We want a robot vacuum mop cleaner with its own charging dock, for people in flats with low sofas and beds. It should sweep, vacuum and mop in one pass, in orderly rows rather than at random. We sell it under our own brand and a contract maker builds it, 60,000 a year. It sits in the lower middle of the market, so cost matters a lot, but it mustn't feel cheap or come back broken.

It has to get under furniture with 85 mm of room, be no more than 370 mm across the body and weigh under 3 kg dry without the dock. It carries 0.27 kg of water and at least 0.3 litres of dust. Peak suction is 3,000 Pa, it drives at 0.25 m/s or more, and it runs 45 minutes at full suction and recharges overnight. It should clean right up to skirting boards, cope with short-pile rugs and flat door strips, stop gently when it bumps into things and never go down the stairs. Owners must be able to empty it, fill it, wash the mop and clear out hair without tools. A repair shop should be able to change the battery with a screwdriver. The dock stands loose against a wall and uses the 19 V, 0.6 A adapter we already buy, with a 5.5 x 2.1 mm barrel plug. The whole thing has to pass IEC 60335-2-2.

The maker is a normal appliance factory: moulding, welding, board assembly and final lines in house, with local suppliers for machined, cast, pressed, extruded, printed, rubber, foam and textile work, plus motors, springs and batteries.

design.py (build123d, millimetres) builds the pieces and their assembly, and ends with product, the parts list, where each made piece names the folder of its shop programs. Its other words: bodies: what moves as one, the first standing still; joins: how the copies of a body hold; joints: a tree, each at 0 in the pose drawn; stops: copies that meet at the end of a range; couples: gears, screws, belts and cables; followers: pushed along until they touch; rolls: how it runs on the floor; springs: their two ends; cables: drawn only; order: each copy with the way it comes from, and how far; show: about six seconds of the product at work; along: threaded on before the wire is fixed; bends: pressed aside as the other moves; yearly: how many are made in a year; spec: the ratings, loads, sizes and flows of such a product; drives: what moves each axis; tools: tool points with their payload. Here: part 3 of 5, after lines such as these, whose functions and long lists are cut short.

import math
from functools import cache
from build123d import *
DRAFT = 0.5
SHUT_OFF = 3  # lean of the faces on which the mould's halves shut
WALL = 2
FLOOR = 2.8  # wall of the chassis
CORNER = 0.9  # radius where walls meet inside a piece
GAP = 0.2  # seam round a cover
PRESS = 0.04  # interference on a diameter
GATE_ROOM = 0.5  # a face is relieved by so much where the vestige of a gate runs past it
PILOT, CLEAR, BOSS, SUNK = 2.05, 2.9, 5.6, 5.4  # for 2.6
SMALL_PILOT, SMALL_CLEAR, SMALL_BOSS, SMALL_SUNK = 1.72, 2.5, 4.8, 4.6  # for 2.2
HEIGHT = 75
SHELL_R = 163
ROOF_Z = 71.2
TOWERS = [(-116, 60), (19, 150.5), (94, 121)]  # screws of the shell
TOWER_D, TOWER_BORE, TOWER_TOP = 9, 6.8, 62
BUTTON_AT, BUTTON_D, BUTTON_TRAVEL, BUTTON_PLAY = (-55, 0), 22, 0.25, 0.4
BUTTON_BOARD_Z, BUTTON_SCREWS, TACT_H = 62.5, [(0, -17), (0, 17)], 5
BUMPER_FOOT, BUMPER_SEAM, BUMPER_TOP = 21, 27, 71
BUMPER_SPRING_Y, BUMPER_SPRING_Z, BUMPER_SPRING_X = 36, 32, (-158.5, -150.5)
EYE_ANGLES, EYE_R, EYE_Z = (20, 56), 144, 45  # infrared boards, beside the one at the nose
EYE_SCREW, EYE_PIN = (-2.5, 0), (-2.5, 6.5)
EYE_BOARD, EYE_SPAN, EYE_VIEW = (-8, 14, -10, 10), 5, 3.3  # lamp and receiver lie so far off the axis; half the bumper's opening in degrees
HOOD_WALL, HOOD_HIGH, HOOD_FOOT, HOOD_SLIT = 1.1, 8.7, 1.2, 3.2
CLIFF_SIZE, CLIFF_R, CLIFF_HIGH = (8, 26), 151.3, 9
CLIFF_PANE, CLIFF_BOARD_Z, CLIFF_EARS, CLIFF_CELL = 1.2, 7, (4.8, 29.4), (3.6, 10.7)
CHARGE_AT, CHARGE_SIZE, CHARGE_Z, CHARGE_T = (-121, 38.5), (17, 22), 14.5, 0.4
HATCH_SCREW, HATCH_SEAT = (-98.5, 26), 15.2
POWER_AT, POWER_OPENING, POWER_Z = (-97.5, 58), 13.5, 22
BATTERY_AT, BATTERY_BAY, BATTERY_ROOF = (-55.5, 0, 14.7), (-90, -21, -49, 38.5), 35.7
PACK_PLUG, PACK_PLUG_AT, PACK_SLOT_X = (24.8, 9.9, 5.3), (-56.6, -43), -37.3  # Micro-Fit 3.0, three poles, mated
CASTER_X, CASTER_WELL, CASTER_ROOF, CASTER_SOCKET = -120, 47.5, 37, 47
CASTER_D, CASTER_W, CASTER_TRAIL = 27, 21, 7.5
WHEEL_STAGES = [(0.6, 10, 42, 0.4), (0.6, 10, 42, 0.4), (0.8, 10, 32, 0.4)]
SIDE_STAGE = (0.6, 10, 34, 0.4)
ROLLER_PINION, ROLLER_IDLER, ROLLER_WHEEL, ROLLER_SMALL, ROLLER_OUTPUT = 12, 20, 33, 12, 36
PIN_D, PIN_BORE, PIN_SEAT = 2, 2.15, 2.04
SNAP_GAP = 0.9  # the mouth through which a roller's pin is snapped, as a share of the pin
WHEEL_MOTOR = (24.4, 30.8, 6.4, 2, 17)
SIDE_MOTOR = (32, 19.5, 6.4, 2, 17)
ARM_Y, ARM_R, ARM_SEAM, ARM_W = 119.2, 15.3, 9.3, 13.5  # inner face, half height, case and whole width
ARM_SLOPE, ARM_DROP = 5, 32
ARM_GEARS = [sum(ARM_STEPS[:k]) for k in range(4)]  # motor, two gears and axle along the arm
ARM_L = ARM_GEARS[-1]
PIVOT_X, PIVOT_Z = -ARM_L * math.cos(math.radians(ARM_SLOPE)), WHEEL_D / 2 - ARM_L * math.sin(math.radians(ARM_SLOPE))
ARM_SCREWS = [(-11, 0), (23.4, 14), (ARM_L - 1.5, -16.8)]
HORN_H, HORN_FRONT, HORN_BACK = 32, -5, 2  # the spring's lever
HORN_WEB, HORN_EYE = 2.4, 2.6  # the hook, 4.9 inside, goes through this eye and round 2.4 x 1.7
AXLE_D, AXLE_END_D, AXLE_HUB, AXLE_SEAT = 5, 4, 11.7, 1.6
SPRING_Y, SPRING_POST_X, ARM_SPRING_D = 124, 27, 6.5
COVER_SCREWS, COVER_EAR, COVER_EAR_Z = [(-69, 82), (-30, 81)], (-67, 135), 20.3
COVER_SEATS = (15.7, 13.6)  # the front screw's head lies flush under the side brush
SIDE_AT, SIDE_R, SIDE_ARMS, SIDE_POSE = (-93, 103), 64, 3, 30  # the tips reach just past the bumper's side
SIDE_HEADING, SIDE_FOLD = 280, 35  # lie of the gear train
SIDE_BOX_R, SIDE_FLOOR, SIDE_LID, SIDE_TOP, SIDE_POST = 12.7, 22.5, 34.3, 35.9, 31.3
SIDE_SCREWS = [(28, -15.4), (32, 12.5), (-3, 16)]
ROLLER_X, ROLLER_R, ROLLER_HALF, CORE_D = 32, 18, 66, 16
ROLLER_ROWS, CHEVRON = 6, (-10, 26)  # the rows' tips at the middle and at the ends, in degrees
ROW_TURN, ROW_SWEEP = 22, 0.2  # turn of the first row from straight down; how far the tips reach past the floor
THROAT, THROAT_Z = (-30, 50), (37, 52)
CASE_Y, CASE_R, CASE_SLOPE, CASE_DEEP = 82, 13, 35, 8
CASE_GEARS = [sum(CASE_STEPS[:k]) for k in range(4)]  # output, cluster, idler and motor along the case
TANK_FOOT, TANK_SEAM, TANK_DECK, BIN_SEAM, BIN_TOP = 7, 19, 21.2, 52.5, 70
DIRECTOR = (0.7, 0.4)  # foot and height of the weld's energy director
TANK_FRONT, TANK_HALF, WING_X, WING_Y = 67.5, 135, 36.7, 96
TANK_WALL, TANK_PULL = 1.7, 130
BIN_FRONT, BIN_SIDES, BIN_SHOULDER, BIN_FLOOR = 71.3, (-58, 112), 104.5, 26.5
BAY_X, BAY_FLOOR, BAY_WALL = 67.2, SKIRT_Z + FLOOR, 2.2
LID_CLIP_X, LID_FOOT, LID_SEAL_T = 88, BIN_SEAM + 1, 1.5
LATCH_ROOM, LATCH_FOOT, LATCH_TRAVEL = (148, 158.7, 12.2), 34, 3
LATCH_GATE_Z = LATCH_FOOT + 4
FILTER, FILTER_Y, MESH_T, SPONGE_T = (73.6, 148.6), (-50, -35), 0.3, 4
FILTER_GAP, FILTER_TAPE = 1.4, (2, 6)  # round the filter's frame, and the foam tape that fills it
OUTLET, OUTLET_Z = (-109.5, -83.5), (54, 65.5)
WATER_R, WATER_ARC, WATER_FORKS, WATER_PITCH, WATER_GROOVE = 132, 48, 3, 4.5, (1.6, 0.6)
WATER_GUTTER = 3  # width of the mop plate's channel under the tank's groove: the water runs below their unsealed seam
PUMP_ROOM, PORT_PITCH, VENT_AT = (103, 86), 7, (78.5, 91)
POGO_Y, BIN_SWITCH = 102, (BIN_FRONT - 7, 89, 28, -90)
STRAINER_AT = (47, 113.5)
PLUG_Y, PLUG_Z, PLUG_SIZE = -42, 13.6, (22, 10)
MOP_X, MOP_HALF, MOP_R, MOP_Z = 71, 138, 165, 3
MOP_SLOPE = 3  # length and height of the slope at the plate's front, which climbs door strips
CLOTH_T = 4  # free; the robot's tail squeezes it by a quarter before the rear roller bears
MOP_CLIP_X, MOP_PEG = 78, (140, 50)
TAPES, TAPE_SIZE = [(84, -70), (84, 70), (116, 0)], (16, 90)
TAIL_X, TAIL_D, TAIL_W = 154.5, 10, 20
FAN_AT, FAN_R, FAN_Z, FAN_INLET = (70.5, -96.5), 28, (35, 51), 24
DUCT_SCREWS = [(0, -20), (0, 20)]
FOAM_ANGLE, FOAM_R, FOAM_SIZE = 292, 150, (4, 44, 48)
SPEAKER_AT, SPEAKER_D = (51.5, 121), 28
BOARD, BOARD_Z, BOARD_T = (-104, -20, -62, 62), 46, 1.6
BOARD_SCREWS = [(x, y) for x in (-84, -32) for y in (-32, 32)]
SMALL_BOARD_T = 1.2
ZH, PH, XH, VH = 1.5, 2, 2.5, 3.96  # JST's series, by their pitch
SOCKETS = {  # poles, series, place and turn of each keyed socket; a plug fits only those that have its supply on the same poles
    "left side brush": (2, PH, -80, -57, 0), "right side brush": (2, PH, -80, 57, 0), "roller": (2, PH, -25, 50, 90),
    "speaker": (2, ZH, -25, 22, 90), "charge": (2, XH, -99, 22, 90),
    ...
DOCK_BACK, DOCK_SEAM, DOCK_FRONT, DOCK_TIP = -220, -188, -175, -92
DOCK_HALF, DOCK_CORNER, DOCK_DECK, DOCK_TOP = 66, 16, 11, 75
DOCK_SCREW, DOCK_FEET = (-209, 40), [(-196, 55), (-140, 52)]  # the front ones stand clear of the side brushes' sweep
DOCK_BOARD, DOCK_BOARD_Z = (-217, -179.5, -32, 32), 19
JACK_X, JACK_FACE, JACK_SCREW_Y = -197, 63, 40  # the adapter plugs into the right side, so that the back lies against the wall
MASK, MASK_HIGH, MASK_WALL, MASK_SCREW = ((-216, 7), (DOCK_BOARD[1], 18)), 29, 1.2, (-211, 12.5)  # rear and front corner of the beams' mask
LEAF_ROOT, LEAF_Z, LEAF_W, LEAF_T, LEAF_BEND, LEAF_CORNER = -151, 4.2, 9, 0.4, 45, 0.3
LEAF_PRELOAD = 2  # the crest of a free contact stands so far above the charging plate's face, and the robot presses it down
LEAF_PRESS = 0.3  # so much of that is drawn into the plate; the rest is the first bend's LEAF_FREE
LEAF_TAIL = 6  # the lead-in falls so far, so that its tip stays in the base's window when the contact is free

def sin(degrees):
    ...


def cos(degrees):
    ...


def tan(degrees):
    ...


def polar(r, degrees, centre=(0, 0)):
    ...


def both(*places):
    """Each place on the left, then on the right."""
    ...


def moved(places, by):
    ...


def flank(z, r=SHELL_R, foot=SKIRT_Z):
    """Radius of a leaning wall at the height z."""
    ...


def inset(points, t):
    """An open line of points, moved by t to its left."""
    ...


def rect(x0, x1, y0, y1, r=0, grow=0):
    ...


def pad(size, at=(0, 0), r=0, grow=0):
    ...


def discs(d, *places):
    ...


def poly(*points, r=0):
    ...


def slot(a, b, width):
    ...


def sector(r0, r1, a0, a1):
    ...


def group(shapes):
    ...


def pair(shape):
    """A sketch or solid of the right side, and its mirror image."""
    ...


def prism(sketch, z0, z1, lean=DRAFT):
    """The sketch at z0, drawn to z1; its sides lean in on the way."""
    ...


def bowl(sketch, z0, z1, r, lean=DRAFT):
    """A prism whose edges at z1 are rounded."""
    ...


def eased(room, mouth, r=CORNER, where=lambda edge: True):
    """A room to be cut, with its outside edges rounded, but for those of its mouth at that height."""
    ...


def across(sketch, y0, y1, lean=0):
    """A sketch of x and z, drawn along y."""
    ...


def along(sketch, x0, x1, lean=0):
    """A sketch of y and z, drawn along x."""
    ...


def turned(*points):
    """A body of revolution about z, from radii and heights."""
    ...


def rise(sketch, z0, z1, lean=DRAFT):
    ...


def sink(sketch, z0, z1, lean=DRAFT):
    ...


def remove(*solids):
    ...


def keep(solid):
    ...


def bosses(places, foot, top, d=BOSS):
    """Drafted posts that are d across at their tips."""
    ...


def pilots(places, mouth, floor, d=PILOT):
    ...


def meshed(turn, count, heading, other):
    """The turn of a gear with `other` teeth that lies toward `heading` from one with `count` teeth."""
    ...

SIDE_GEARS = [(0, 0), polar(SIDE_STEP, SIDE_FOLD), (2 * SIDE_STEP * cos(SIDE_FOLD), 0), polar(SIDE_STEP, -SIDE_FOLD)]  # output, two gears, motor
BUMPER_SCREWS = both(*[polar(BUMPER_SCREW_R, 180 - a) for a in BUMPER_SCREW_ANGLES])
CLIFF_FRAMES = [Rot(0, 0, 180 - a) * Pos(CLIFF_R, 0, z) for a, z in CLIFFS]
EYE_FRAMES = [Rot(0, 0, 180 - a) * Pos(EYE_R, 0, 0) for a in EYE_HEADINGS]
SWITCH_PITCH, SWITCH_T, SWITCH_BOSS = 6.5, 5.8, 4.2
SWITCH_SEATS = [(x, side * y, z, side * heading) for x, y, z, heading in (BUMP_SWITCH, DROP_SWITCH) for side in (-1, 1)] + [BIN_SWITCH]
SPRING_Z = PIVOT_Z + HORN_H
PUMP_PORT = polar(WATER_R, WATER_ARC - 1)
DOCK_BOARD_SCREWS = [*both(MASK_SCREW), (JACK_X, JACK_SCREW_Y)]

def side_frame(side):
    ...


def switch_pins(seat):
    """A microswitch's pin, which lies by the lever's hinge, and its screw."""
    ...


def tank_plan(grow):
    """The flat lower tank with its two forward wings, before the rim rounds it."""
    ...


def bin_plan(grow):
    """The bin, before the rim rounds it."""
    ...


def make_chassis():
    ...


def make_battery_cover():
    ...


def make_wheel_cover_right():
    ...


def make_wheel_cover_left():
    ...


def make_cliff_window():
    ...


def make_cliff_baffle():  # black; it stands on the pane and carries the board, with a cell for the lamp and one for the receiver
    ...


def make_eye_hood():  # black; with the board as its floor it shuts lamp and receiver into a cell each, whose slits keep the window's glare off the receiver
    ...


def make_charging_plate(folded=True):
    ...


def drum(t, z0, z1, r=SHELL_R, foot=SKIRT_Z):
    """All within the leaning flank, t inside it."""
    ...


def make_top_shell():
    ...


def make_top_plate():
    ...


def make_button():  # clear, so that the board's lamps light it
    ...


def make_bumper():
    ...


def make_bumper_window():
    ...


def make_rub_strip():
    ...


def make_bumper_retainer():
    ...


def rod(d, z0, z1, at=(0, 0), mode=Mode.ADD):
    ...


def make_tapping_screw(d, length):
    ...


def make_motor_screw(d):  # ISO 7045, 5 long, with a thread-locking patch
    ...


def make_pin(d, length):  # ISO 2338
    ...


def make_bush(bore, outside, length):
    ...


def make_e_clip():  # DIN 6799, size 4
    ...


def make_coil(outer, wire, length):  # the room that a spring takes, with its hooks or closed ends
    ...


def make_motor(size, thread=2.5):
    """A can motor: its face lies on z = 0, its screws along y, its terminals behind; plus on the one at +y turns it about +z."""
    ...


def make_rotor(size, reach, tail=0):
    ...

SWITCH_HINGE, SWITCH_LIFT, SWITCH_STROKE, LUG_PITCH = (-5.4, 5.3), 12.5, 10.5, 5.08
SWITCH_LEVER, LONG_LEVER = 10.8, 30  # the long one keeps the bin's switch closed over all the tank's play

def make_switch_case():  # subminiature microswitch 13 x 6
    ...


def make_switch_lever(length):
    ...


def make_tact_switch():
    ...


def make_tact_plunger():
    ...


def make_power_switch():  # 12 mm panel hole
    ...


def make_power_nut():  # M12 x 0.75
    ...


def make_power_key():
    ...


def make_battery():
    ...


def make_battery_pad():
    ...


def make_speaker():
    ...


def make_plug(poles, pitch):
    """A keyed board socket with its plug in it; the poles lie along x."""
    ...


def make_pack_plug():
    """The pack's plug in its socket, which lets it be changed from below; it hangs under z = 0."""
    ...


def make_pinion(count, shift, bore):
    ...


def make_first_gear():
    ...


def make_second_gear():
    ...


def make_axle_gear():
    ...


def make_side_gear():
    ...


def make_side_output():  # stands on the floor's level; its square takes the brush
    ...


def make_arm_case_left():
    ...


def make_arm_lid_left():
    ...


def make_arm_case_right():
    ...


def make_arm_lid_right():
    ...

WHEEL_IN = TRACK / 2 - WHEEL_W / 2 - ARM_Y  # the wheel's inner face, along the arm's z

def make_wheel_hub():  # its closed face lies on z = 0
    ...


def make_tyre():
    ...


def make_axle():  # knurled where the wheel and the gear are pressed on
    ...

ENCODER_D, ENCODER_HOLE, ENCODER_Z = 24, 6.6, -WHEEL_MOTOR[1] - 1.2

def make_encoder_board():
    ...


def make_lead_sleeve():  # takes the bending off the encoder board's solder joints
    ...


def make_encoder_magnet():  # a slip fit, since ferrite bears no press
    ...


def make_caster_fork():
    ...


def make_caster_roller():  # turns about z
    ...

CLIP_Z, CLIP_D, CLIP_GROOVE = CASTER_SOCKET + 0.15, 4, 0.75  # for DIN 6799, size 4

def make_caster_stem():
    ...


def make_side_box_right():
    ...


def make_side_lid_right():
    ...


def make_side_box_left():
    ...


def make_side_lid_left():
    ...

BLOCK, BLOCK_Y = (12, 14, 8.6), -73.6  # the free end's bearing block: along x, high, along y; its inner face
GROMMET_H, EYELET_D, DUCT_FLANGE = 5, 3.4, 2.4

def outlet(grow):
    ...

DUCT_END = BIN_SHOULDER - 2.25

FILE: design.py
def make_duct():
    screws = moved(DUCT_SCREWS, Pos(*FAN_AT))
    with BuildPart() as duct:
        rise(rect(FAN_AT[0] - FAN_INLET / 2 - 4.2, DUCT_END - 0.3, OUTLET[0] - 1.8, OUTLET[1] + 1.8), FAN_Z[1], OUTLET_Z[1] + 1.7)
        fillet(duct.edges().group_by(Axis.Z)[-1], 2)
        rise(slot(*screws, 8), FAN_Z[1], FAN_Z[1] + DUCT_FLANGE, 0)
        rise(rect(DUCT_END - 2.6, DUCT_END + 0.1, OUTLET[0] - 4.3, OUTLET[1] + 4.3), FAN_Z[1], OUTLET_Z[1] + 4.2)
        sink(rect(DUCT_END, DUCT_END + 1, -120, -70), FAN_Z[1], 70, 0)
        remove(along(outlet(0), DUCT_END, FAN_AT[0] - FAN_INLET / 2 - 2.3, DRAFT))
        sink(discs(FAN_INLET - 1, FAN_AT), FAN_Z[1], OUTLET_Z[0] + 1)
        sink(discs(2.8, *screws), FAN_Z[1], FAN_Z[1] + DUCT_FLANGE, 0)
    return duct.part


def make_duct_gasket():  # drawn flat and at its free thickness, of which duct and bin squeeze a third
    with BuildPart() as gasket:
        rise(outlet(4.1) - outlet(0), 0, 4, 0)
    return gasket.part


def make_exhaust_foam():
    with BuildPart() as foam:
        rise(pad(FOAM_SIZE[1:], r=1), 0, FOAM_SIZE[0], 0)
    return foam.part


# ---------------------------------------------------------------- tank, bin and mop

TANK_R = SHELL_R - 0.2
PORT_SEAT = 3.15  # for the pump's 3 mm ports, with room for the sealant
PORTS = [PUMP_PORT, (PUMP_PORT[0], PUMP_PORT[1] + PORT_PITCH)]  # to the cloth, from the water
PORT_L, PORT_BOSS, NIPPLE_Z = 3.4, 5.6, (18.2, 21.7)
WATER_OUTLETS = [polar(WATER_R, WATER_ARC * ((2 * k + 1) / 2**WATER_FORKS - 1)) for k in range(2**WATER_FORKS)]
LATCH_X = (LATCH_ROOM[0] + 158) / 2
MOP_FLOOR = MOP_Z + WALL
RAIL_SPAN = (BIN_FRONT + 0.5, BIN_SHOULDER - 2)


def tank_outline(grow=0):
    return tank_plan(grow) & discs(2 * (TANK_R + grow))


def dry_pocket(grow):
    """Under the latch and over the rear roller."""
    return rect(LATCH_ROOM[0] - 1, 170, -14.5, 14.5, grow=grow)


def plug_hole(grow):
    return slot((PLUG_Y - 4, PLUG_Z), (PLUG_Y + 4, PLUG_Z), 6 + 2 * grow)


def water_ways(width):
    """A groove from the pump to the middle, which forks evenly again and again: the ways to all outlets are equally long."""
    half = width / 2
    end = math.degrees(half / WATER_R)
    arc = lambda r, a, b: sector(r - half, r + half, a - end, b + end)
    link = lambda r0, r1, a: sector(r0 - half, r1 + half, a - end, a + end)
    r, forks = WATER_R - WATER_FORKS * WATER_PITCH, [0]
    ways = [link(r, WATER_R, WATER_ARC - 1), arc(r, 0, WATER_ARC - 1)]
    for level in range(1, WATER_FORKS + 1):
        reach = WATER_ARC / 2**level
        ways += [way for a in forks for way in (link(r, r + WATER_PITCH, a), arc(r + WATER_PITCH, a - reach, a + reach))]
        r, forks = r + WATER_PITCH, [a + s * reach for a in forks for s in (-1, 1)]
    return group(ways)


def weld_line():
    """The foot of the energy director: along the middle of the water's wall, and round the standpipe."""
    edge = lambda t: tank_outline(-t) - dry_pocket(t)
    return edge((TANK_WALL - DIRECTOR[0]) / 2) - edge((TANK_WALL + DIRECTOR[0]) / 2) + (discs(3.6 + DIRECTOR[0], PUMP_PORT) - discs(3.6 - DIRECTOR[0], PUMP_PORT))


def make_tank():
    floor = TANK_FOOT + TANK_WALL
    roof = TAIL_D + 1
    with BuildPart() as tank:
        rise(tank_outline(), TANK_SEAM, TANK_FOOT)
        remove(eased(prism(tank_outline(-TANK_WALL) - dry_pocket(TANK_WALL), TANK_SEAM, floor), TANK_SEAM))
        rise(pair(pad((8, 1.6), (MOP_CLIP_X, TANK_HALF - 0.25))), 12.5, 10.5, 0)  # ledges for the mop's clips
        remove(along(plug_hole(0), 170, 148, DRAFT))
        rise(pair(slot((WING_X + 7, TANK_HALF - 3.6), (TANK_FRONT - 2, TANK_HALF - 9), 1.1)), floor - 0.5, floor + 2, 0)  # a rib in each wing
        # dry pocket, standpipe, water grooves, sockets of the mop's pegs, energy director
        sink(dry_pocket(0) & discs(2 * (TANK_R - TANK_WALL)), TANK_SEAM, roof + TANK_WALL)
        sink(dry_pocket(0) & discs(2 * (TANK_R - TANK_WALL)), TANK_FOOT, roof)
        bosses([(LATCH_X, 0)], roof + 1, LATCH_FOOT - 6 - LATCH_TRAVEL, 4.2)
        bosses([PUMP_PORT], floor - 0.5, TANK_SEAM, PORT_BOSS)
        bosses(both(MOP_PEG), floor - 0.5, floor + 3.6, 6.6)
        sink(water_ways(WATER_GROOVE[0]), TANK_FOOT, TANK_FOOT + WATER_GROOVE[1], 0)
        sink(discs(1.6, PUMP_PORT), TANK_SEAM, TANK_FOOT)
        sink(discs(3.6, *both(MOP_PEG)), TANK_FOOT, TANK_FOOT + 3.6)
        rise(weld_line(), TANK_SEAM, TANK_SEAM + DIRECTOR[1], 30)  # drawn as moulded; it melts into the bin's deck
    return tank.part


def bin_body(flat, round_wall, z0, z1):
    """The bin between two heights, so far inside its flat and its round walls."""
    return prism(bin_plan(-flat), TANK_DECK, HEIGHT) & drum(round_wall + 0.2, z0, z1)


def tower(grow):
    return rect(LATCH_ROOM[0], 170, -LATCH_ROOM[2], LATCH_ROOM[2], grow=grow)


def latch_room():
    return prism(rect(*LATCH_ROOM[:2], -LATCH_ROOM[2], LATCH_ROOM[2], 0.5, 0.2), TANK_SEAM - 1, BIN_TOP - TANK_WALL)


def sealed_walls():
    """Behind the filter, round the pump's dry pocket and round the latch's tower."""
    behind = rect(FILTER[1] + 0.2, 165, FILTER_Y[1] + 0.25, FILTER_Y[1] + 1.95) + rect(FILTER[1] + 0.2, FILTER[1] + 1.9, FILTER_Y[1] - FILTER_TAPE[1] - 1, FILTER_Y[1] + 1)
    pocket = rect(BIN_FRONT, PUMP_ROOM[0] + 1.7, PUMP_ROOM[1] - 1.7, 113) - rect(0, PUMP_ROOM[0], PUMP_ROOM[1], 120)
    return behind + pocket + (tower(6.5) - tower(4.8) & rect(0, 165, -30, 30))


def bin_partitions():
    """With the guides of the filter, which also keep its layers in their frame."""
    return sealed_walls() + [rect(a, b, y + s * 0.25, y + s * 1.95) for y, s in zip(FILTER_Y, (-1, 1)) for a, b in ((BIN_FRONT, FILTER[0] + 4), (FILTER[1] - 4, 165))]


def bin_room():
    return prism(bin_plan(-TANK_WALL - 0.3) & discs(2 * (flank(BIN_SEAM) - 0.2 - TANK_WALL)), BIN_SEAM, BIN_FLOOR)


def make_bin():
    left, right = BIN_SIDES
    with BuildPart() as box:
        rise(tank_outline(), TANK_SEAM, TANK_DECK, 0)
        rise(tank_outline(-TANK_WALL - 0.15) - tank_outline(-TANK_WALL - 1.35) - dry_pocket(TANK_WALL + 1), TANK_SEAM, TANK_SEAM - 1, 0)  # locates it for the weld
        add(bin_body(0, 0, TANK_DECK, BIN_SEAM))
        root = rect(BIN_FRONT - CORNER + 0.1, BIN_FRONT + 1, TANK_DECK, TANK_DECK + CORNER) - discs(2 * CORNER, (BIN_FRONT - CORNER + 0.1, TANK_DECK + CORNER))
        add(across(root, left + 1, right - 1))  # of the front wall
        remove(eased(bin_room() - prism(bin_partitions(), BIN_FLOOR - 1, BIN_SEAM + 1), BIN_SEAM))
        over_water = (bin_plan(-TANK_WALL - 0.3) & discs(2 * (TANK_R - 3.2))) - dry_pocket(TANK_WALL)
        remove(eased(prism(over_water, TANK_SEAM - 1, BIN_FLOOR - TANK_WALL), TANK_SEAM - 1))
        # tower of the latch, with the finger's window
        add(prism(tower(2.3), TANK_DECK, BIN_TOP) & drum(0.2, TANK_DECK, BIN_TOP))
        remove(latch_room())
        sink(rect(LATCH_ROOM[0] - 0.2, LATCH_ROOM[0] + 3, 9, LATCH_ROOM[2] + 0.2 + GATE_ROOM, 0.7), TANK_SEAM - 1, LATCH_GATE_Z + 2)  # groove for the latch's gate
        sink(rect(LATCH_ROOM[0] + 0.6, LATCH_ROOM[0] + 6.3, -8.3, 8.3), BIN_TOP - 2, BIN_TOP, 0)
        remove(along(rect(-9.5, 9.5, 37, 59, 2), 166, LATCH_ROOM[1] - 1, DRAFT))
        # inlet, notch of the contacts, rails, barbs for the lid, sockets of the pump, seat of the vent, stop of the strainer
        sink(rect(BIN_FRONT - 1, BIN_FRONT + 3, THROAT[0] - 0.2, THROAT[1] + 0.2), BIN_SEAM + 1, THROAT_Z[0])
        sink(pad((5, 9.6), (BIN_FRONT + 1, POGO_Y + 1)), BIN_SEAM + 1, BIN_SEAM - 6)
        for y, s in ((left, -1), (right, 1)):
            add(along(poly((y - s, BAY_FLOOR + 0.2), (y + s * 2.9, BAY_FLOOR + 0.25), (y + s * 2.9, BAY_FLOOR + 1.8), (y - s, BAY_FLOOR + 2)), RAIL_SPAN[0] + 0.5, RAIL_SPAN[1] - 1))
            add(along(poly((y - s, 45), (y + s * 0.45, 45), (y + s * 0.45, 45.6), (y - s, 49)), LID_CLIP_X - 2.5, LID_CLIP_X + 2.5))
            fall = (TANK_HALF - s * y + 1) * tan(0.6)  # the deck falls away under the rail
            remove(along(poly((y, TANK_DECK), (s * (TANK_HALF + 1), TANK_DECK), (s * (TANK_HALF + 1), TANK_DECK - fall)), *RAIL_SPAN))
        bosses(PORTS[:1], BIN_FLOOR - 1, TANK_SEAM, PORT_BOSS)  # is welded on the tank's standpipe
        bosses(PORTS[1:], BIN_FLOOR - 1, NIPPLE_Z[1], PORT_BOSS)
        add(Pos(*PORTS[1]) * turned((0, NIPPLE_Z[0]), (1.3, NIPPLE_Z[0]), (1.55, NIPPLE_Z[0] + 0.8), (1.6, NIPPLE_Z[1]), (0, NIPPLE_Z[1])))  # takes the pick-up tube
        pilots(PORTS, BIN_FLOOR, BIN_FLOOR - PORT_L - 0.2, PORT_SEAT)
        sink(discs(1.3, *PORTS), BIN_FLOOR - PORT_L, NIPPLE_Z[0])
        sink(discs(3.7, VENT_AT), BIN_FLOOR, BIN_FLOOR - 2, 0)
        rise(discs(3, STRAINER_AT), TANK_SEAM, TANK_FOOT + TANK_WALL + 6.5)
        # brackets of the strainer, which show through the tank
        rise(Pos(*STRAINER_AT) * pair(rect(-2.4, 2.4, 5.5, 8.3) - rect(-1.13, 1.13, 4, 6.93)), TANK_SEAM, TANK_FOOT + TANK_WALL + 0.5)
    return box.part


def lid_tongues(back, grow):
    """They locate the lid inside the bin; back: how far they reach into the wall."""
    flat = [rect(x + 2.05 - back, x + 3.4, y - 4, y + 4, grow=grow) for x, y in ((BIN_FRONT, 70), (BIN_SHOULDER, -70))]
    return group(flat + [sector(158.1 - grow, 159.4 + back, a - 2 - grow, a + 2 + grow) for a in (-30, 30)])


def make_bin_lid():
    left, right = BIN_SIDES
    under = BIN_TOP - TANK_WALL
    with BuildPart() as lid:
        add(bin_body(0, 0, LID_FOOT, BIN_TOP))
        remove(eased(bin_body(TANK_WALL, TANK_WALL, BIN_SEAM - 1, under) - prism(bin_partitions(), BIN_TOP, BIN_SEAM - 1), BIN_SEAM - 1))
        sink(tower(2.3), BIN_SEAM, BIN_TOP + 1)
        # outlet, locating tongues, clips
        sink(rect(BIN_SHOULDER - 1, BIN_SHOULDER + 3, *OUTLET), OUTLET_Z[1], BIN_SEAM, -SHUT_OFF)
        add(prism(lid_tongues(1, 0.2), under + 0.5, LID_FOOT) & bin_body(0.5, 0.5, LID_FOOT, BIN_TOP))
        rise(lid_tongues(0, 0), LID_FOOT, LID_FOOT - 3, 0)
        for y, s in ((left, -1), (right, 1)):
            clip = poly((y - s, BIN_SEAM + 5), (y + s * 1.2, BIN_SEAM + 5), (y + s * 1.3, 42.5), (y + s * 0.9, 42.5), (y - s * 0.1, 44), (y - s * 0.15, LID_FOOT), (y - s, LID_FOOT))
            add(along(clip, LID_CLIP_X - 5, LID_CLIP_X + 5))
            remove(across(rect(LID_CLIP_X - 2.9, LID_CLIP_X + 2.9, 44.9, 50), y - s * 0.2, y + s * 2))
    return lid.part


def make_lid_seal():  # lengths of foam strip, drawn as one
    edge = lambda t: bin_plan(-t) & discs(2 * (flank(BIN_SEAM) - t))
    with BuildPart() as seal:
        rise(edge(0.35) - (edge(1.95) - sealed_walls()) - tower(4.8), LID_FOOT, LID_FOOT - LID_SEAL_T, 0)
    return seal.part


LATCH_SIDE = LATCH_ROOM[2] - 0.15


def latch_outline():
    return poly((-LATCH_SIDE, LATCH_FOOT), (LATCH_SIDE, LATCH_FOOT), (LATCH_SIDE - 0.3, BIN_TOP - TANK_WALL), (0.3 - LATCH_SIDE, BIN_TOP - TANK_WALL))


def make_tank_latch():
    x0, top = LATCH_ROOM[0] + 0.45, BIN_TOP - TANK_WALL
    with BuildPart() as latch:
        add(along(latch_outline(), x0, 158.2, DRAFT))
        remove(Plane.YZ * bowl(rect(-9.6, 9.6, 40, 60, 2) + rect(-9.6, 9.6, 61.8, top - 1.8, 1.1) + rect(-9.6, 9.6, LATCH_FOOT + 1.8, 38.2, 1.1), 159, x0 + 1.8, CORNER))
        # the tongue with its lead-in, and the spring's spigot
        add(across(poly((x0 + 0.4, top - 1), (x0 + 5.4, top - 1), (x0 + 5.4, ROOF_Z + 1.6), (x0 + 4, ROOF_Z + 1.6), (x0 + 0.4, BIN_TOP - 0.3)), -8, 8))
        rod(4.2, LATCH_FOOT - 6, LATCH_FOOT + 0.5, (LATCH_X, 0))
    return latch.part


def make_fill_plug():
    size = (PLUG_SIZE[0], PLUG_SIZE[1])
    with BuildPart() as plug:
        add(along(pad(size, (PLUG_Y, PLUG_Z), 1.5), 145, 170) & prism(discs(2 * TANK_R + 2) - discs(2 * TANK_R), 0, 30, 0))
        add(along(plug_hole(0.25), 145, 170) & prism(discs(2 * TANK_R + 1) - discs(2 * TANK_R - 7), 0, 30, 0))
        remove(along(plug_hole(-1.5), 145, 170) & prism(discs(2 * TANK_R - 1), 0, 30, 0))
    return plug.part


FILTER_SIZE = (FILTER[1] - FILTER[0] + 0.6 - 2 * FILTER_GAP, BIN_TOP - TANK_WALL - BIN_FLOOR - 2 * FILTER_GAP)


def make_filter_frame():  # z runs from the dirty side to the clean side
    with BuildPart() as frame:
        rise(pad(FILTER_SIZE, r=1.5), FILTER_Y[1] - FILTER_Y[0], 0)
        sink(pad(FILTER_SIZE, r=1.5, grow=-1.4), FILTER_Y[1] - FILTER_Y[0], 1.4)
        with BuildSketch():
            with GridLocations(FILTER_SIZE[0] / 4 - 1, FILTER_SIZE[1] / 2 - 2, 4, 2):
                Rectangle(FILTER_SIZE[0] / 4 - 2.6, FILTER_SIZE[1] / 2 - 3.6)
        extrude(amount=1.4, mode=Mode.SUBTRACT)
    return frame.part


def make_filter_tape():
    with BuildPart() as tape:
        rise(pad(FILTER_SIZE, r=0.5, grow=FILTER_TAPE[0] - 0.1), 0, FILTER_TAPE[1], 0)
        sink(pad(FILTER_SIZE, r=1.5), FILTER_Y[1] - FILTER_Y[0], 0)
    return tape.part


def make_filter_sheet(thickness):  # mesh or sponge
    with BuildPart() as layer:
        rise(pad(FILTER_SIZE, r=2.5, grow=-1.6), 0, thickness, 0)
    return layer.part


def make_hepa_filter():
    with BuildPart() as hepa:
        rise(pad(FILTER_SIZE, r=2, grow=-1.38), 9, 0)
        long, high = FILTER_SIZE[0] - 7, FILTER_SIZE[1] - 7
        pleats = [(long * (k / 40 - 0.5), 9.5 if k % 2 == 0 else 2) for k in range(41)]
        remove(across(poly(*pleats, (long / 2, 10), (-long / 2, 10)), -high / 2, high / 2))
    return hepa.part


def make_pump():  # stands on its head, ports down
    with BuildPart() as pump:
        rise(pad((14, 14), (0, PORT_PITCH / 2), 2), 0, 12, 0)
        rod(12, 12, 30, (0, PORT_PITCH / 2))
        rise(pair(pad((2, 0.5), (0, 4))).moved(Pos(0, PORT_PITCH / 2)), 30, 32.5, 0)
        rise(discs(3, (0, 0), (0, PORT_PITCH)), 0, -PORT_L, 0)
        sink(discs(1.4, (0, 0), (0, PORT_PITCH)), -PORT_L, 3, 0)
    return pump.part


def make_vent():  # a duckbill: it lets air into the tank as the water is drawn, and no water out
    with BuildPart() as vent:
        add(turned((0, -5), (0.5, -5), (2, -2.8), (2, 0), (3, 0), (3, 0.8), (1.2, 0.8), (1.2, -2.6), (0, -4.3)))
    return vent.part


def make_strainer():
    with BuildPart() as strainer:
        rod(10, 0, 6.5)
        chamfer(strainer.edges().group_by(Axis.Z)[-1], 0.8)
        rise(pad((2.4 + PRESS, 14 + PRESS)), 0, 3, 0)
        add(along(discs(3, (0, 4)), 0, 9))
    return strainer.part


def make_pick_up_tube():  # silicone, 2.5 x 4.5, stretched over the 3 mm spigots
    (x0, y0), (x1, y1), z = STRAINER_AT, PORTS[1], TANK_FOOT + TANK_WALL + 4
    with BuildPart() as tube:
        with BuildLine() as path:
            FilletPolyline((x0 + 5.5, y0, z), (x0 + 17, y0, z), (x0 + 27, y1, z), (x1, y1, z), (x1, y1, NIPPLE_Z[1] - 0.1), radius=7)
        with BuildSketch(Plane.YZ.offset(x0 + 5.5)), Locations((y0, z)):
            Circle(2.25)
            Circle(1.25, mode=Mode.SUBTRACT)
        sweep(path=path.line)
    return tube.part


FLAP = (THROAT[0] - 1.5, THROAT[1] + 1.5, THROAT_Z[0] - 1, BIN_SEAM + 7)


def make_inlet_flap():  # drawn flat: x across the robot, y up
    with BuildPart() as flap:
        rise(rect(*FLAP, 1.5), 0, 0.5, 0)
    return flap.part


POLE_D, POLE_TAIL, POLES = 1.6, 6, [(-2, 3), (2, 3)]


def make_contact_block():  # slides into a notch of a wall, its face looking along x
    with BuildPart() as block:
        rise(rect(-2.2, 0, -4.7, 4.7), 0, 6, 0)
        rise(rect(-3.2, -2.2, -6, 6), 0, 6, 0)
        remove(along(discs(POLE_D, *POLES), -POLE_TAIL, 1))
    return block.part


def make_pole(reach):  # a pad of such a block, or a sprung pin as the tank presses it in
    with BuildPart() as pole:
        add(along(discs(POLE_D), -POLE_TAIL, reach))
    return pole.part


def mop_outline(r, half, grow=0):
    return rect(MOP_X - grow, 200, -half - grow, half + grow, 4) & discs(2 * (r + grow))


def tail_window(grow):
    return pad((TAIL_D + 1, TAIL_W + 1), (TAIL_X, 0), grow=grow)


def make_mop_plate():
    y, lip = TANK_HALF + 0.75, SNAP_GAP * PIN_D / 2
    with BuildPart() as plate:
        rise(mop_outline(TANK_R, MOP_HALF - 0.6), TANK_FOOT, MOP_Z)
        # ribs, water way, recesses of the tapes, pegs
        ribs = [pad((1.4, 300), (x, 0)) for x in (92, 112)] + [pad((200, 1.4), (120, v)) for v in (-90, -30, 30, 90)]
        solid = [sector(WATER_R - WATER_FORKS * WATER_PITCH - WATER_GUTTER, WATER_R + WATER_GUTTER, -WATER_ARC - 1, WATER_ARC + 1), dry_pocket(0), discs(7, *both(MOP_PEG)),
                 rect(MOP_X, MOP_X + MOP_SLOPE + 1, -MOP_HALF, MOP_HALF)]
        sink(mop_outline(TANK_R, MOP_HALF - 0.6, -1.8) - ribs - solid, TANK_FOOT, MOP_FLOOR, 0)
        remove(across(poly((MOP_X - 1, MOP_Z - 1), (MOP_X + MOP_SLOPE + 1, MOP_Z - 1), (MOP_X - 1, MOP_Z + MOP_SLOPE + 1)), -MOP_HALF, MOP_HALF))  # slope at the front
        sink(water_ways(WATER_GUTTER), TANK_FOOT, MOP_FLOOR)
        sink(group(pad(TAPE_SIZE, at, 2, GAP) for at in TAPES), MOP_Z, MOP_Z + 0.8, 0)
        sink(discs(1.6, *WATER_OUTLETS), MOP_Z, TANK_FOOT)
        rise(discs(3.6 + PRESS, *both(MOP_PEG)), TANK_FOOT, TANK_FOOT + 3, 0)
        # clips at the sides
        sink(pair(rect(MOP_CLIP_X - 3.3, MOP_CLIP_X + 3.3, y - 2, y)), MOP_Z, TANK_FOOT)
        clip = poly((y, MOP_Z + 1), (y + 1.4, MOP_Z + 1), (y + 1.25, 15.4), (y + 0.4, 15.4), (y - 0.7, 13.2), (y - 0.7, 12.6), (y - 0.09, 12.6))
        add(pair(along(clip, MOP_CLIP_X - 4, MOP_CLIP_X + 4) & prism(rect(MOP_CLIP_X - 3, MOP_CLIP_X + 3, 0, 200), MOP_Z, 16)))
        # seat of the rear roller
        rise(pad((6, TAIL_W + 7.6), (TAIL_X, 0)), TANK_FOOT, TANK_FOOT + 1.4, 0)
        sink(tail_window(0), MOP_Z, 10)
        remove(across(discs(PIN_D, (TAIL_X, TAIL_D / 2)) + rect(TAIL_X - lip, TAIL_X + lip, 2, TAIL_D / 2), -TAIL_W / 2 - 3.1, TAIL_W / 2 + 3.1))
    return plate.part


def make_hook_tape():
    with BuildPart() as tape:
        rise(pad(TAPE_SIZE, r=2), 0, 0.8, 0)
    return tape.part


def make_mop_cloth():  # drawn at its free thickness, so that what is squeezed stands in the plate
    with BuildPart() as cloth:
        rise(mop_outline(MOP_R, MOP_HALF) - rect(TAIL_X - 6.5, 180, -12.5, 12.5, 2) - rect(0, MOP_X + MOP_SLOPE, -150, 150), 0, CLOTH_T, 0)
    return cloth.part


def make_tail_roller():  # turns about z
    r, half = TAIL_D / 2, TAIL_W / 2
    with BuildPart() as roller:
        with BuildSketch(Plane.XZ):
            with BuildLine():
                ThreePointArc((r - 0.8, -half), (r, 0), (r - 0.8, half))
                Polyline((r - 0.8, half), (1.16, half), (1.06, 0), (1.16, -half), (r - 0.8, -half))
            make_face()
        revolve(axis=Axis.Z)
    return roller.part


# ---------------------------------------------------------------- boards

CLIFF_BOARD = (CLIFF_SIZE[0] - 2.3, CLIFF_SIZE[1] - 2.4)
EYE_HOLES = [(EYE_SCREW, 2.4), (EYE_PIN, 2)]
BUTTON_BOARD = (26, 42)
CLIFF_PADS, ENCODER_PADS, EYE_PADS, BUTTON_PADS, DOCK_PADS = 1.35, 9, (-6.3, -4.5), -10.5, 27  # where the leads are soldered


def board(outline, thickness):
    with BuildPart() as bare:
        extrude(outline, thickness)
    return bare.part


POWER_POLES = [polar(pitch * (k - (poles - 1) / 2), turn, (x, y)) for poles, pitch, x, y, turn in (SOCKETS["switch"], SOCKETS["battery"]) for k in range(poles)]


def make_main_board():
    return board(rect(*BOARD, 4) - discs(3, *BOARD_SCREWS) - discs(1.7, *POWER_POLES), BOARD_T)


def make_cliff_board():
    return board(pad(CLIFF_BOARD, r=1), SMALL_BOARD_T)


def make_eye_board():
    return board(rect(*EYE_BOARD, 2.5) - [discs(d, at) for at, d in EYE_HOLES], SMALL_BOARD_T)


def make_button_board():
    return board(pad(BUTTON_BOARD, r=2) - discs(2.4, *BUTTON_SCREWS), SMALL_BOARD_T)


def make_dock_board():
    with BuildSketch() as outline:
        add(rect(*DOCK_BOARD) + rect(JACK_X - 7.1, JACK_X + 6, 0, JACK_FACE - 0.2))
        fillet(outline.vertices(), 1.5)
    return board(outline.sketch - discs(3, *DOCK_BOARD_SCREWS), BOARD_T)


# ---------------------------------------------------------------- dock

JACK_Z = DOCK_BOARD_Z + BOARD_T + 6.5  # barrel socket 5.5 x 2.1
LEAF_TOP = CHARGE_Z - CHARGE_T + LEAF_PRESS


def dock_plan(grow=0):
    return rect(DOCK_BACK, DOCK_FRONT, -DOCK_HALF, DOCK_HALF, DOCK_CORNER, grow)


def dock_foot_plan(grow=0):
    with BuildSketch() as s:
        add(rect(DOCK_BACK, DOCK_TIP, -DOCK_HALF, DOCK_HALF, grow=grow))
        fillet(s.vertices().group_by(Axis.X)[0], DOCK_CORNER + grow)
        fillet(s.vertices().group_by(Axis.X)[-1], 36 + grow)
        add(slot((CASTER_X, 0), (0, 0), CASTER_WELL + 2 - 2 * grow), mode=Mode.SUBTRACT)  # the caster runs in here
        fillet([v for v in s.vertices() if v.X > DOCK_TIP - 5 and abs(v.Y) < 28], 4 + grow)
    return s.sketch


def dock_slab(t):
    ramp = inset([(DOCK_TIP + 3, 2.6), (CHARGE_AT[0] + 8, DOCK_DECK), (DOCK_BACK - 5, DOCK_DECK)], t)
    return prism(dock_foot_plan(-t), 0.8 - t, 15) & across(poly(*ramp, (ramp[-1][0], -3), (ramp[0][0], -3)), -80, 80)


def dock_groove():
    """The adapter's lead is wound into this."""
    return Plane.YZ * bowl(rect(-80, 80, 4, 7.6), DOCK_BACK - 1, DOCK_BACK + 5, CORNER)


def make_dock_base():
    leaves, screws = both((LEAF_ROOT, CHARGE_AT[1])), both(DOCK_SCREW)
    with BuildPart() as base:
        add(dock_slab(0))
        remove(dock_groove(), eased(dock_slab(WALL) - prism(rect(-230, DOCK_BACK + 7, -80, 80), -3, 15, -DRAFT), 0.8 - WALL))
        sink(pair(rect(CHARGE_AT[0] - 10.5, CHARGE_AT[0] + 9, CHARGE_AT[1] - LEAF_W / 2 - 0.8, CHARGE_AT[1] + LEAF_W / 2 + 0.8, 1)), 7, DOCK_DECK, 0)
        # lip under the tower, posts, feet, seats of the contacts, way for the leads
        rise(dock_plan(-WALL - 0.35) - dock_plan(-WALL - 1.55), DOCK_DECK, DOCK_DECK + 2, 0)
        bosses(screws, DOCK_DECK - 1, DOCK_TOP - 12, TOWER_D)
        sink(discs(TOWER_BORE, *screws), 5, DOCK_TOP - 14)
        sink(discs(CLEAR, *screws), DOCK_TOP - 14, DOCK_TOP - 12, 0)
        bosses(DOCK_BOARD_SCREWS, DOCK_DECK - 1, DOCK_BOARD_Z)
        pilots(DOCK_BOARD_SCREWS, DOCK_BOARD_Z, DOCK_DECK)
        rise(discs(9, *both(*DOCK_FEET)) - discs(5.6, *both(*DOCK_FEET)), DOCK_DECK - 1, 2.2)
        bosses(leaves, DOCK_DECK - 1, LEAF_Z + LEAF_T, SMALL_BOSS)
        rise(pair(pad((1.4, LEAF_W), (LEAF_ROOT + 5, CHARGE_AT[1]))), DOCK_DECK - 1, LEAF_Z + LEAF_T)
        pilots(leaves, LEAF_Z + LEAF_T, DOCK_DECK - 0.9, SMALL_PILOT)
        sink(discs(5, *both((-188, CHARGE_AT[1]))), DOCK_DECK - WALL, DOCK_DECK, 0)
    return base.part


def dock_cup():
    with BuildPart() as cup:
        rise(dock_plan(-0.1), DOCK_DECK, DOCK_TOP)
        chamfer(cup.edges().group_by(Axis.Z)[-1], 0.6)
        remove(bowl(dock_plan(-WALL - 0.1), DOCK_DECK, DOCK_TOP - WALL, WALL / 2))
    return cup.part


def dock_rear():
    return prism(rect(-240, DOCK_SEAM, -80, 80), DOCK_DECK - 1, DOCK_TOP + 1, 1.5)


def make_dock_tower():
    with BuildPart() as hood:
        add(dock_cup())
        keep(dock_rear())
        bosses(both(DOCK_SCREW), DOCK_TOP - 1, DOCK_TOP - 12)
        pilots(both(DOCK_SCREW), DOCK_TOP - 12, DOCK_TOP - WALL)
        remove(across(discs(11, (JACK_X, JACK_Z)), DOCK_HALF + 1, DOCK_HALF - 4))
    return hood.part


def make_beam_mask():  # black; its fin parts the two homing beams, which overlap by 8 degrees each side of the middle
    (rear, narrow), (front, wide) = MASK
    side = [(rear, 0), (rear, narrow), (front + 4, wide + 4 * (wide - narrow) / (front - rear))]  # drawn on past the open front
    cell, r = inset(side, -MASK_WALL), MASK_WALL / 2
    with BuildPart() as mask:
        add(bowl(poly(*side[1:], *[(x, -y) for x, y in side[:0:-1]], r=r + MASK_WALL + 0.4), 0, MASK_HIGH, r + MASK_WALL))
        rise(pair(slot(MASK_SCREW, (MASK_SCREW[0], narrow), 6.4) - discs(CLEAR, MASK_SCREW)), 0, MASK_WALL, 0)
        remove(bowl(pair(poly((cell[0][0], MASK_WALL / 2), *cell[1:], (cell[2][0], MASK_WALL / 2), r=r + 0.4)), 0, MASK_HIGH - MASK_WALL, r))
        keep(prism(rect(rear - 5, front, -30, 30), 0, MASK_HIGH, SHUT_OFF))
    return mask.part

def make_dock_window():
    with BuildPart() as window:
        add(dock_cup())
        remove(dock_rear())
    return window.part


def leaf_line():
    """The middle line of a dock contact in x and z: root, rise, crest and tail."""
    low, high, x = LEAF_Z + LEAF_T / 2, LEAF_TOP - LEAF_T / 2, CHARGE_AT[0]
    return [(LEAF_ROOT - 5, low), (x - 2 - (high - low) / tan(LEAF_BEND), low), (x - 2, high), (x + 2, high), (x + 2 + LEAF_TAIL / tan(LEAF_BEND), high - LEAF_TAIL)]


def leaf_turn(lift):
    """The turn about a dock contact's first bend that lifts its crest by so much."""
    _, knee, _, crest, _ = leaf_line()
    arm, high = math.dist(knee, crest), crest[1] - knee[1]
    return math.degrees(math.asin((high + lift) / arm) - math.asin(high / arm))


LEAF_RADIUS = 2 * LEAF_T
LEAF_FREE = leaf_turn(LEAF_PRELOAD - LEAF_PRESS)  # the first bend is made so many degrees further than it sits under the robot


def make_dock_contact():
    with BuildPart() as leaf:
        with BuildSketch(Plane.XZ):
            with BuildLine():
                FilletPolyline(*leaf_line(), radius=LEAF_RADIUS + LEAF_T / 2)
            trace(line_width=LEAF_T)
        extrude(amount=LEAF_W / 2, both=True)
        rod(SMALL_CLEAR, 0, 8, (LEAF_ROOT, 0), Mode.SUBTRACT)
    return leaf.part


def make_foot():  # self-adhesive, 8 x 2.2
    with BuildPart() as foot:
        add(turned((0, 0), (4, 0), (3.4, -2.2), (0, -2.2)))
    return foot.part


# ---------------------------------------------------------------- where the copies stand; of a pair, the left one comes first

SIDES, HANDS = (-1, 1), ("left", "right")
OVER = Rot(180, 0, 0)
UPRIGHT = Plane.YZ.location  # stands a flat piece across the robot, its face to the rear


def down(places, z, frame=Location()):
    """Pieces whose own z points up, such as screws that are driven downward."""
    return [frame * Pos(*p, z) for p in places]


def up(places, z, frame=Location()):
    return [place * OVER for place in down(places, z, frame)]


def arm_frame(side):
    return Plane((PIVOT_X, side * ARM_Y, PIVOT_Z), x_dir=(cos(ARM_SLOPE), 0, sin(ARM_SLOPE)), z_dir=(0, side, 0)).location


def on_arms(*places):
    """Each of these places on the left arm, then on the right one."""
    return [arm_frame(side) * place for side in SIDES for place in places]


def train(turn, stages):
    """The turn of each gear of a train; stages: teeth, heading and the other's teeth at each mesh."""
    turns = [turn]
    for count, heading, other in stages:
        turns.append(meshed(turns[-1], count, heading, other))
    return turns


def side_gears(side):
    """Output, two gears and motor of a side brush, each turned into mesh."""
    places = [(x, side * y) for x, y in moved(SIDE_GEARS, side_frame(1))]
    headings = [math.degrees(math.atan2(b[1] - a[1], b[0] - a[0])) for a, b in zip(places, places[1:])]
    turns = train(180 - side * SIDE_POSE, [(SIDE_STAGE[2], heading, SIDE_STAGE[1]) for heading in headings])
    return [Pos(*place) * Rot(0, 0, turn) for place, turn in zip(places, turns)]


def side_motor(side):
    x, y = SIDE_GEARS[3]
    return side_frame(side) * Pos(x, side * y, SIDE_TOP) * Rot(0, 0, side * SIDE_FOLD) * OVER


def motor_screws(size, wall):
    return down(both((0, size[4] / 2)), wall)


def switch_frame(x, y, z, heading):
    """A microswitch whose lever points toward `heading`; those on the left lie on their other side."""
    side = math.copysign(1, y)
    return Plane((x, y, z + SWITCH_T * (side < 0)), x_dir=(*polar(1, heading), 0), z_dir=(0, 0, side)).location


def lever_frame(frame, pressed):
    return frame * Pos(*SWITCH_HINGE) * Rot(0, 0, -pressed) * Pos(-SWITCH_HINGE[0], -SWITCH_HINGE[1])


def sockets(poles, pitch):
    return [Pos(x, y, BOARD_Z + BOARD_T) * Rot(0, 0, turn) for *kind, x, y, turn in SOCKETS.values() if kind == [poles, pitch]]


ARM_TRAIN = [Pos(x, 0) * Rot(0, 0, turn) for x, turn in zip(ARM_GEARS, train(0, [(a, 0, b) for _, a, b, _ in WHEEL_STAGES]))]
WHEELS = [arm_frame(side) * Pos(ARM_L, 0, WHEEL_IN) for side in SIDES]
SIDE_TRAINS = [side_gears(side) for side in SIDES]
ROLLER_MESHES = [(ROLLER_OUTPUT, 0, ROLLER_SMALL), (ROLLER_WHEEL, 0, ROLLER_IDLER), (ROLLER_IDLER, 0, ROLLER_PINION)]
CASE_FRAME = Plane((ROLLER_X, CASE_Y, ROLLER_R), x_dir=(-cos(CASE_SLOPE), 0, sin(CASE_SLOPE)), z_dir=(0, 1, 0)).location
CASE_TRAIN = [CASE_FRAME * Pos(x, 0) * Rot(0, 0, turn) for x, turn in zip(CASE_GEARS, train(90 - CASE_SLOPE, ROLLER_MESHES))]
ROLLER_FRAME = Plane((ROLLER_X, 0, ROLLER_R), x_dir=(0, 0, -1), z_dir=(0, -1, 0)).location
ROWS = [ROLLER_FRAME * Rot(0, 0, ROW_TURN + 360 * k / ROLLER_ROWS) for k in range(ROLLER_ROWS)]
BLOCK_FRAME = Pos(ROLLER_X, BLOCK_Y, ROLLER_R) * Plane.XZ.location
CASTER_AXLE = Pos(CASTER_X + CASTER_TRAIL, 0, CASTER_D / 2) * Plane.XZ.location
TAIL_AXLE = Pos(TAIL_X, 0, TAIL_D / 2) * Plane.XZ.location
FILTER_FRAME = Pos(sum(FILTER) / 2, FILTER_Y[1], BIN_FLOOR + FILTER_GAP + FILTER_SIZE[1] / 2) * Plane.XZ.location
SWITCH_PRESSED = 9.5  # the bin is home
SWITCHES = [(switch_frame(*seat), 0) for seat in SWITCH_SEATS[:-1]] + [(switch_frame(*BIN_SWITCH), SWITCH_PRESSED)]
ARM_SPRING = (PIVOT_X + HORN_BACK - 3 + HORN_EYE / 2, SPRING_POST_X + 1.3)  # inside its hooks: in the horn's eye, and behind a screw whose head stands 1 clear of its post
LATCH_SPRING = (TAIL_D + 1 + TANK_WALL, LATCH_FOOT)
COILS = {  # outside, wire, active coils, free and fitted length
    "arm": (ARM_SPRING_D, 0.8, 52, 52.2, ARM_SPRING[1] - ARM_SPRING[0]),  # close wound, with 3 N of initial tension at most
    "bumper": (6, 0.4, 5, 11, BUMPER_SPRING_X[1] - BUMPER_SPRING_X[0]),
    "latch": (6, 0.5, 10, 29, LATCH_SPRING[1] - LATCH_SPRING[0]),
}
CONTACT_X, CONTACT_Z = (BAY_X + BAY_WALL, BIN_FRONT + 0.2), BIN_SEAM - 6
BAY_BLOCK, TANK_BLOCK = (Pos(x, POGO_Y + 1, CONTACT_Z) * Rot(0, 0, turn) for x, turn in zip(CONTACT_X, (0, 180)))
BOARD_TOP, DOCK_BOARD_TOP = BOARD_Z + BOARD_T, DOCK_BOARD_Z + BOARD_T
BUTTON_TOP, CLIFF_TOP, EYE_TOP = (z + SMALL_BOARD_T for z in (BUTTON_BOARD_Z, CLIFF_BOARD_Z, EYE_Z))


def make_spring(name):
    outside, wire, _, _, fitted = COILS[name]
    return make_coil(outside, wire, fitted)


if __name__ == "__main__":
    screw_8, screw_10, screw_12 = (make_tapping_screw(2.6, length) for length in (8, 10, 12))
    small_5, small_6, small_8, small_16 = (make_tapping_screw(2.2, length) for length in (5.5, 6.5, 8, 16))
    motor_screw, gear_pin = make_motor_screw(2.5), make_pin(PIN_D, 12)
    pinion = make_pinion(SIDE_STAGE[1], SIDE_STAGE[3], WHEEL_MOTOR[3])

    def copies(piece, places):
        return [place * piece for place in places]

    assembly = Compound(children=[
        Location() * make_chassis(),  # Chassis-1
        Location() * make_battery_cover(),  # Battery cover-1
        *copies(screw_8, up(both(HATCH_SCREW), HATCH_SEAT)),  # Battery cover screw
        Pos(*BATTERY_AT) * make_battery(),  # Battery-1
        Pos(*BATTERY_AT[:2], BATTERY_ROOF - 3) * make_battery_pad(),  # Battery pad-1
        Pos(*PACK_PLUG_AT, BATTERY_ROOF) * make_pack_plug(),  # Pack connector-1
        Location() * make_wheel_cover_left(),  # Left wheel cover-1
        Location() * make_wheel_cover_right(),  # Right wheel cover-1
        *copies(screw_8, [Pos(x, side * y, z) * OVER for side in SIDES for (x, y), z in zip((*COVER_SCREWS, COVER_EAR), (*COVER_SEATS, COVER_EAR_Z - 1.8))]),  # Wheel cover screw
        *copies(make_cliff_window(), CLIFF_FRAMES),  # Cliff window
        *copies(make_cliff_baffle(), CLIFF_FRAMES),  # Cliff baffle
        *copies(make_cliff_board(), [f * Pos(0, 0, CLIFF_TOP) * OVER for f in CLIFF_FRAMES]),  # Cliff board
        *copies(make_charging_plate(), down(both(CHARGE_AT), CHARGE_Z)),  # Charging plate
        Pos(*POWER_AT, POWER_Z) * make_power_switch(),  # Power switch-1
        Pos(*POWER_AT, POWER_Z) * make_power_key(),  # Power key-1
        Pos(*POWER_AT, POWER_Z + FLOOR) * make_power_nut(),  # Power switch nut-1
        Pos(*SPEAKER_AT, BAY_FLOOR) * make_speaker(),  # Loudspeaker-1
        *copies(make_switch_case(), [frame for frame, _ in SWITCHES[:-1]]),  # Microswitch
        *copies(make_switch_lever(SWITCH_LEVER), [lever_frame(*switch) for switch in SWITCHES[:-1]]),  # Switch lever
        SWITCHES[-1][0] * make_switch_case(),  # Bin microswitch-1
        lever_frame(*SWITCHES[-1]) * make_switch_lever(LONG_LEVER),  # Bin switch lever-1
        *copies(make_tapping_screw(2, 10), [Pos(*switch_pins(seat)[1], seat[2] + SWITCH_T) for seat in SWITCH_SEATS]),  # Switch screw
        BAY_BLOCK * make_contact_block(),  # Bay contacts-1
        *copies(make_pole(CONTACT_X[1] - CONTACT_X[0]), [BAY_BLOCK * Pos(0, *at) for at in POLES]),  # Bay pin
        *copies(make_eye_board(), [f * Pos(0, 0, EYE_Z) for f in EYE_FRAMES]),  # Infrared board
        *copies(make_eye_hood(), [f * Pos(0, 0, EYE_TOP) for f in EYE_FRAMES]),  # Infrared hood
        *copies(small_8, [f * Pos(*EYE_SCREW, EYE_TOP + HOOD_FOOT) for f in EYE_FRAMES]),  # Infrared board screw
        Pos(0, 0, BOARD_Z) * make_main_board(),  # Main board-1
        *copies(screw_8, down(BOARD_SCREWS, BOARD_TOP)),  # Main board screw
        *copies(make_plug(2, PH), sockets(2, PH)),  # Two-pole connector
        *copies(make_plug(4, PH), sockets(4, PH)),  # Four-pole connector
        *copies(make_plug(8, PH), sockets(8, PH)),  # Eight-pole connector
        *copies(make_plug(10, PH), sockets(10, PH)),  # Ten-pole connector
        *copies(make_plug(2, ZH), sockets(2, ZH)),  # Speaker connector
        *copies(make_plug(4, ZH), sockets(4, ZH)),  # Tank connector
        *copies(make_plug(8, ZH), sockets(8, ZH)),  # Nose connector
        *copies(make_plug(2, XH), sockets(2, XH)),  # Charge connector
        *copies(make_plug(4, XH), sockets(4, XH)),  # Fan connector
        *copies(make_plug(2, VH), sockets(2, VH)),  # Switch connector
        *copies(make_plug(3, VH), sockets(3, VH)),  # Battery connector

        Location() * make_top_shell(),  # Top shell-1
        *copies(screw_8, up(both(*TOWERS), TOWER_TOP - WALL)),  # Shell screw
        Location() * make_top_plate(),  # Top plate-1
        Pos(*BUTTON_AT) * make_button(),  # Button-1
        Pos(*BUTTON_AT, BUTTON_BOARD_Z) * make_button_board(),  # Button board-1
        *copies(small_6, up(BUTTON_SCREWS, BUTTON_BOARD_Z, Pos(*BUTTON_AT))),  # Button board screw
        Pos(*BUTTON_AT, BUTTON_TOP) * make_tact_switch(),  # Tactile switch-1
        Pos(*BUTTON_AT, BUTTON_TOP) * make_tact_plunger(),  # Tactile plunger-1

        Location() * make_bumper(),  # Bumper-1
        Location() * make_bumper_window(),  # Bumper window-1
        Location() * make_rub_strip(),  # Rub strip-1
        Location() * make_bumper_retainer(),  # Bumper retainer-1
        *copies(small_8, up(BUMPER_SCREWS, BUMPER_SEAM - 2)),  # Bumper screw
        *copies(make_spring("bumper"), [Pos(BUMPER_SPRING_X[0], side * BUMPER_SPRING_Y, BUMPER_SPRING_Z) * UPRIGHT for side in SIDES]),  # Bumper spring

        arm_frame(-1) * make_arm_case_left(),  # Left arm case-1
        arm_frame(1) * make_arm_case_right(),  # Right arm case-1
        arm_frame(-1) * make_arm_lid_left(),  # Left arm lid-1
        arm_frame(1) * make_arm_lid_right(),  # Right arm lid-1
        *copies(small_8, [arm_frame(side) * Pos(x, -side * y, ARM_W - 2.2) for side in SIDES for x, y in ARM_SCREWS]),  # Arm screw
        *copies(make_motor(WHEEL_MOTOR, 3), on_arms(Location())),  # Wheel motor
        *copies(make_rotor(WHEEL_MOTOR, 5.3, 5.7), on_arms(Location())),  # Wheel rotor
        *copies(make_motor_screw(3), on_arms(*motor_screws(WHEEL_MOTOR, 1.6))),  # Wheel motor screw
        *copies(make_encoder_board(), on_arms(Pos(0, 0, ENCODER_Z) * OVER)),  # Encoder board
        *copies(make_lead_sleeve(), on_arms(Pos(ENCODER_PADS, 0, ENCODER_Z - SMALL_BOARD_T) * OVER)),  # Lead sleeve
        *copies(make_encoder_magnet(), on_arms(Pos(0, 0, ENCODER_Z - 5.7))),  # Encoder magnet
        *copies(pinion, on_arms(ARM_TRAIN[0] * Pos(0, 0, 1.8))),  # Wheel pinion
        *copies(make_first_gear(), on_arms(ARM_TRAIN[1] * Pos(0, 0, 2))),  # First gear
        *copies(make_second_gear(), on_arms(ARM_TRAIN[2] * Pos(0, 0, 4.7))),  # Second gear
        *copies(make_axle_gear(), on_arms(ARM_TRAIN[3] * Pos(0, 0, 7.6))),  # Axle gear
        *copies(gear_pin, on_arms(*[Pos(x, 0, 0.75) for x in ARM_GEARS[1:3]])),  # Arm pin
        *copies(make_bush(AXLE_D, 9, 5), on_arms(Pos(ARM_L, 0, -AXLE_HUB), Pos(ARM_L, 0, -3.4))),  # Axle bush
        *copies(make_axle(), WHEELS),  # Axle
        *copies(make_wheel_hub(), WHEELS),  # Wheel hub
        *copies(make_tyre(), WHEELS),  # Tyre
        *copies(make_spring("arm"), [Pos(ARM_SPRING[0], side * SPRING_Y, SPRING_Z) * UPRIGHT for side in SIDES]),  # Arm spring
        *copies(screw_12, down(both((SPRING_POST_X, SPRING_Y)), SPRING_Z)),  # Spring screw

        Pos(CASTER_X, 0) * make_caster_fork(),  # Caster fork-1
        Pos(CASTER_X, 0) * make_caster_stem(),  # Caster stem-1
        Pos(CASTER_X, 0, CLIP_Z) * make_e_clip(),  # Caster clip-1
        CASTER_AXLE * make_caster_roller(),  # Caster roller-1
        CASTER_AXLE * Pos(0, 0, -14) * make_pin(3, 28),  # Caster pin-1

        side_frame(-1) * make_side_box_left(),  # Left side gearbox-1
        side_frame(1) * make_side_box_right(),  # Right side gearbox-1
        side_frame(-1) * make_side_lid_left(),  # Left side lid-1
        side_frame(1) * make_side_lid_right(),  # Right side lid-1
        *copies(screw_12, down(both(*moved(SIDE_SCREWS, side_frame(1))), SIDE_TOP)),  # Side gearbox screw
        *copies(make_motor(SIDE_MOTOR), [side_motor(side) for side in SIDES]),  # Side motor
        *copies(make_rotor(SIDE_MOTOR, 5.6), [side_motor(side) for side in SIDES]),  # Side rotor
        *copies(motor_screw, [side_motor(side) * place for side in SIDES for place in motor_screws(SIDE_MOTOR, SIDE_TOP - SIDE_LID)]),  # Side motor screw
        *copies(pinion, [gears[3] * Pos(0, 0, 30.3) for gears in SIDE_TRAINS]),  # Side pinion
        *copies(make_side_gear(), [gears[k] * Pos(0, 0, z) * OVER for gears in SIDE_TRAINS for k, z in ((1, 30), (2, 32.8))]),  # Side gear
        *copies(make_side_output(), [gears[0] for gears in SIDE_TRAINS]),  # Side output gear
        *copies(gear_pin, [gear * Pos(0, 0, SIDE_FLOOR + 0.7) for gears in SIDE_TRAINS for gear in gears[:3]]),  # Side pin
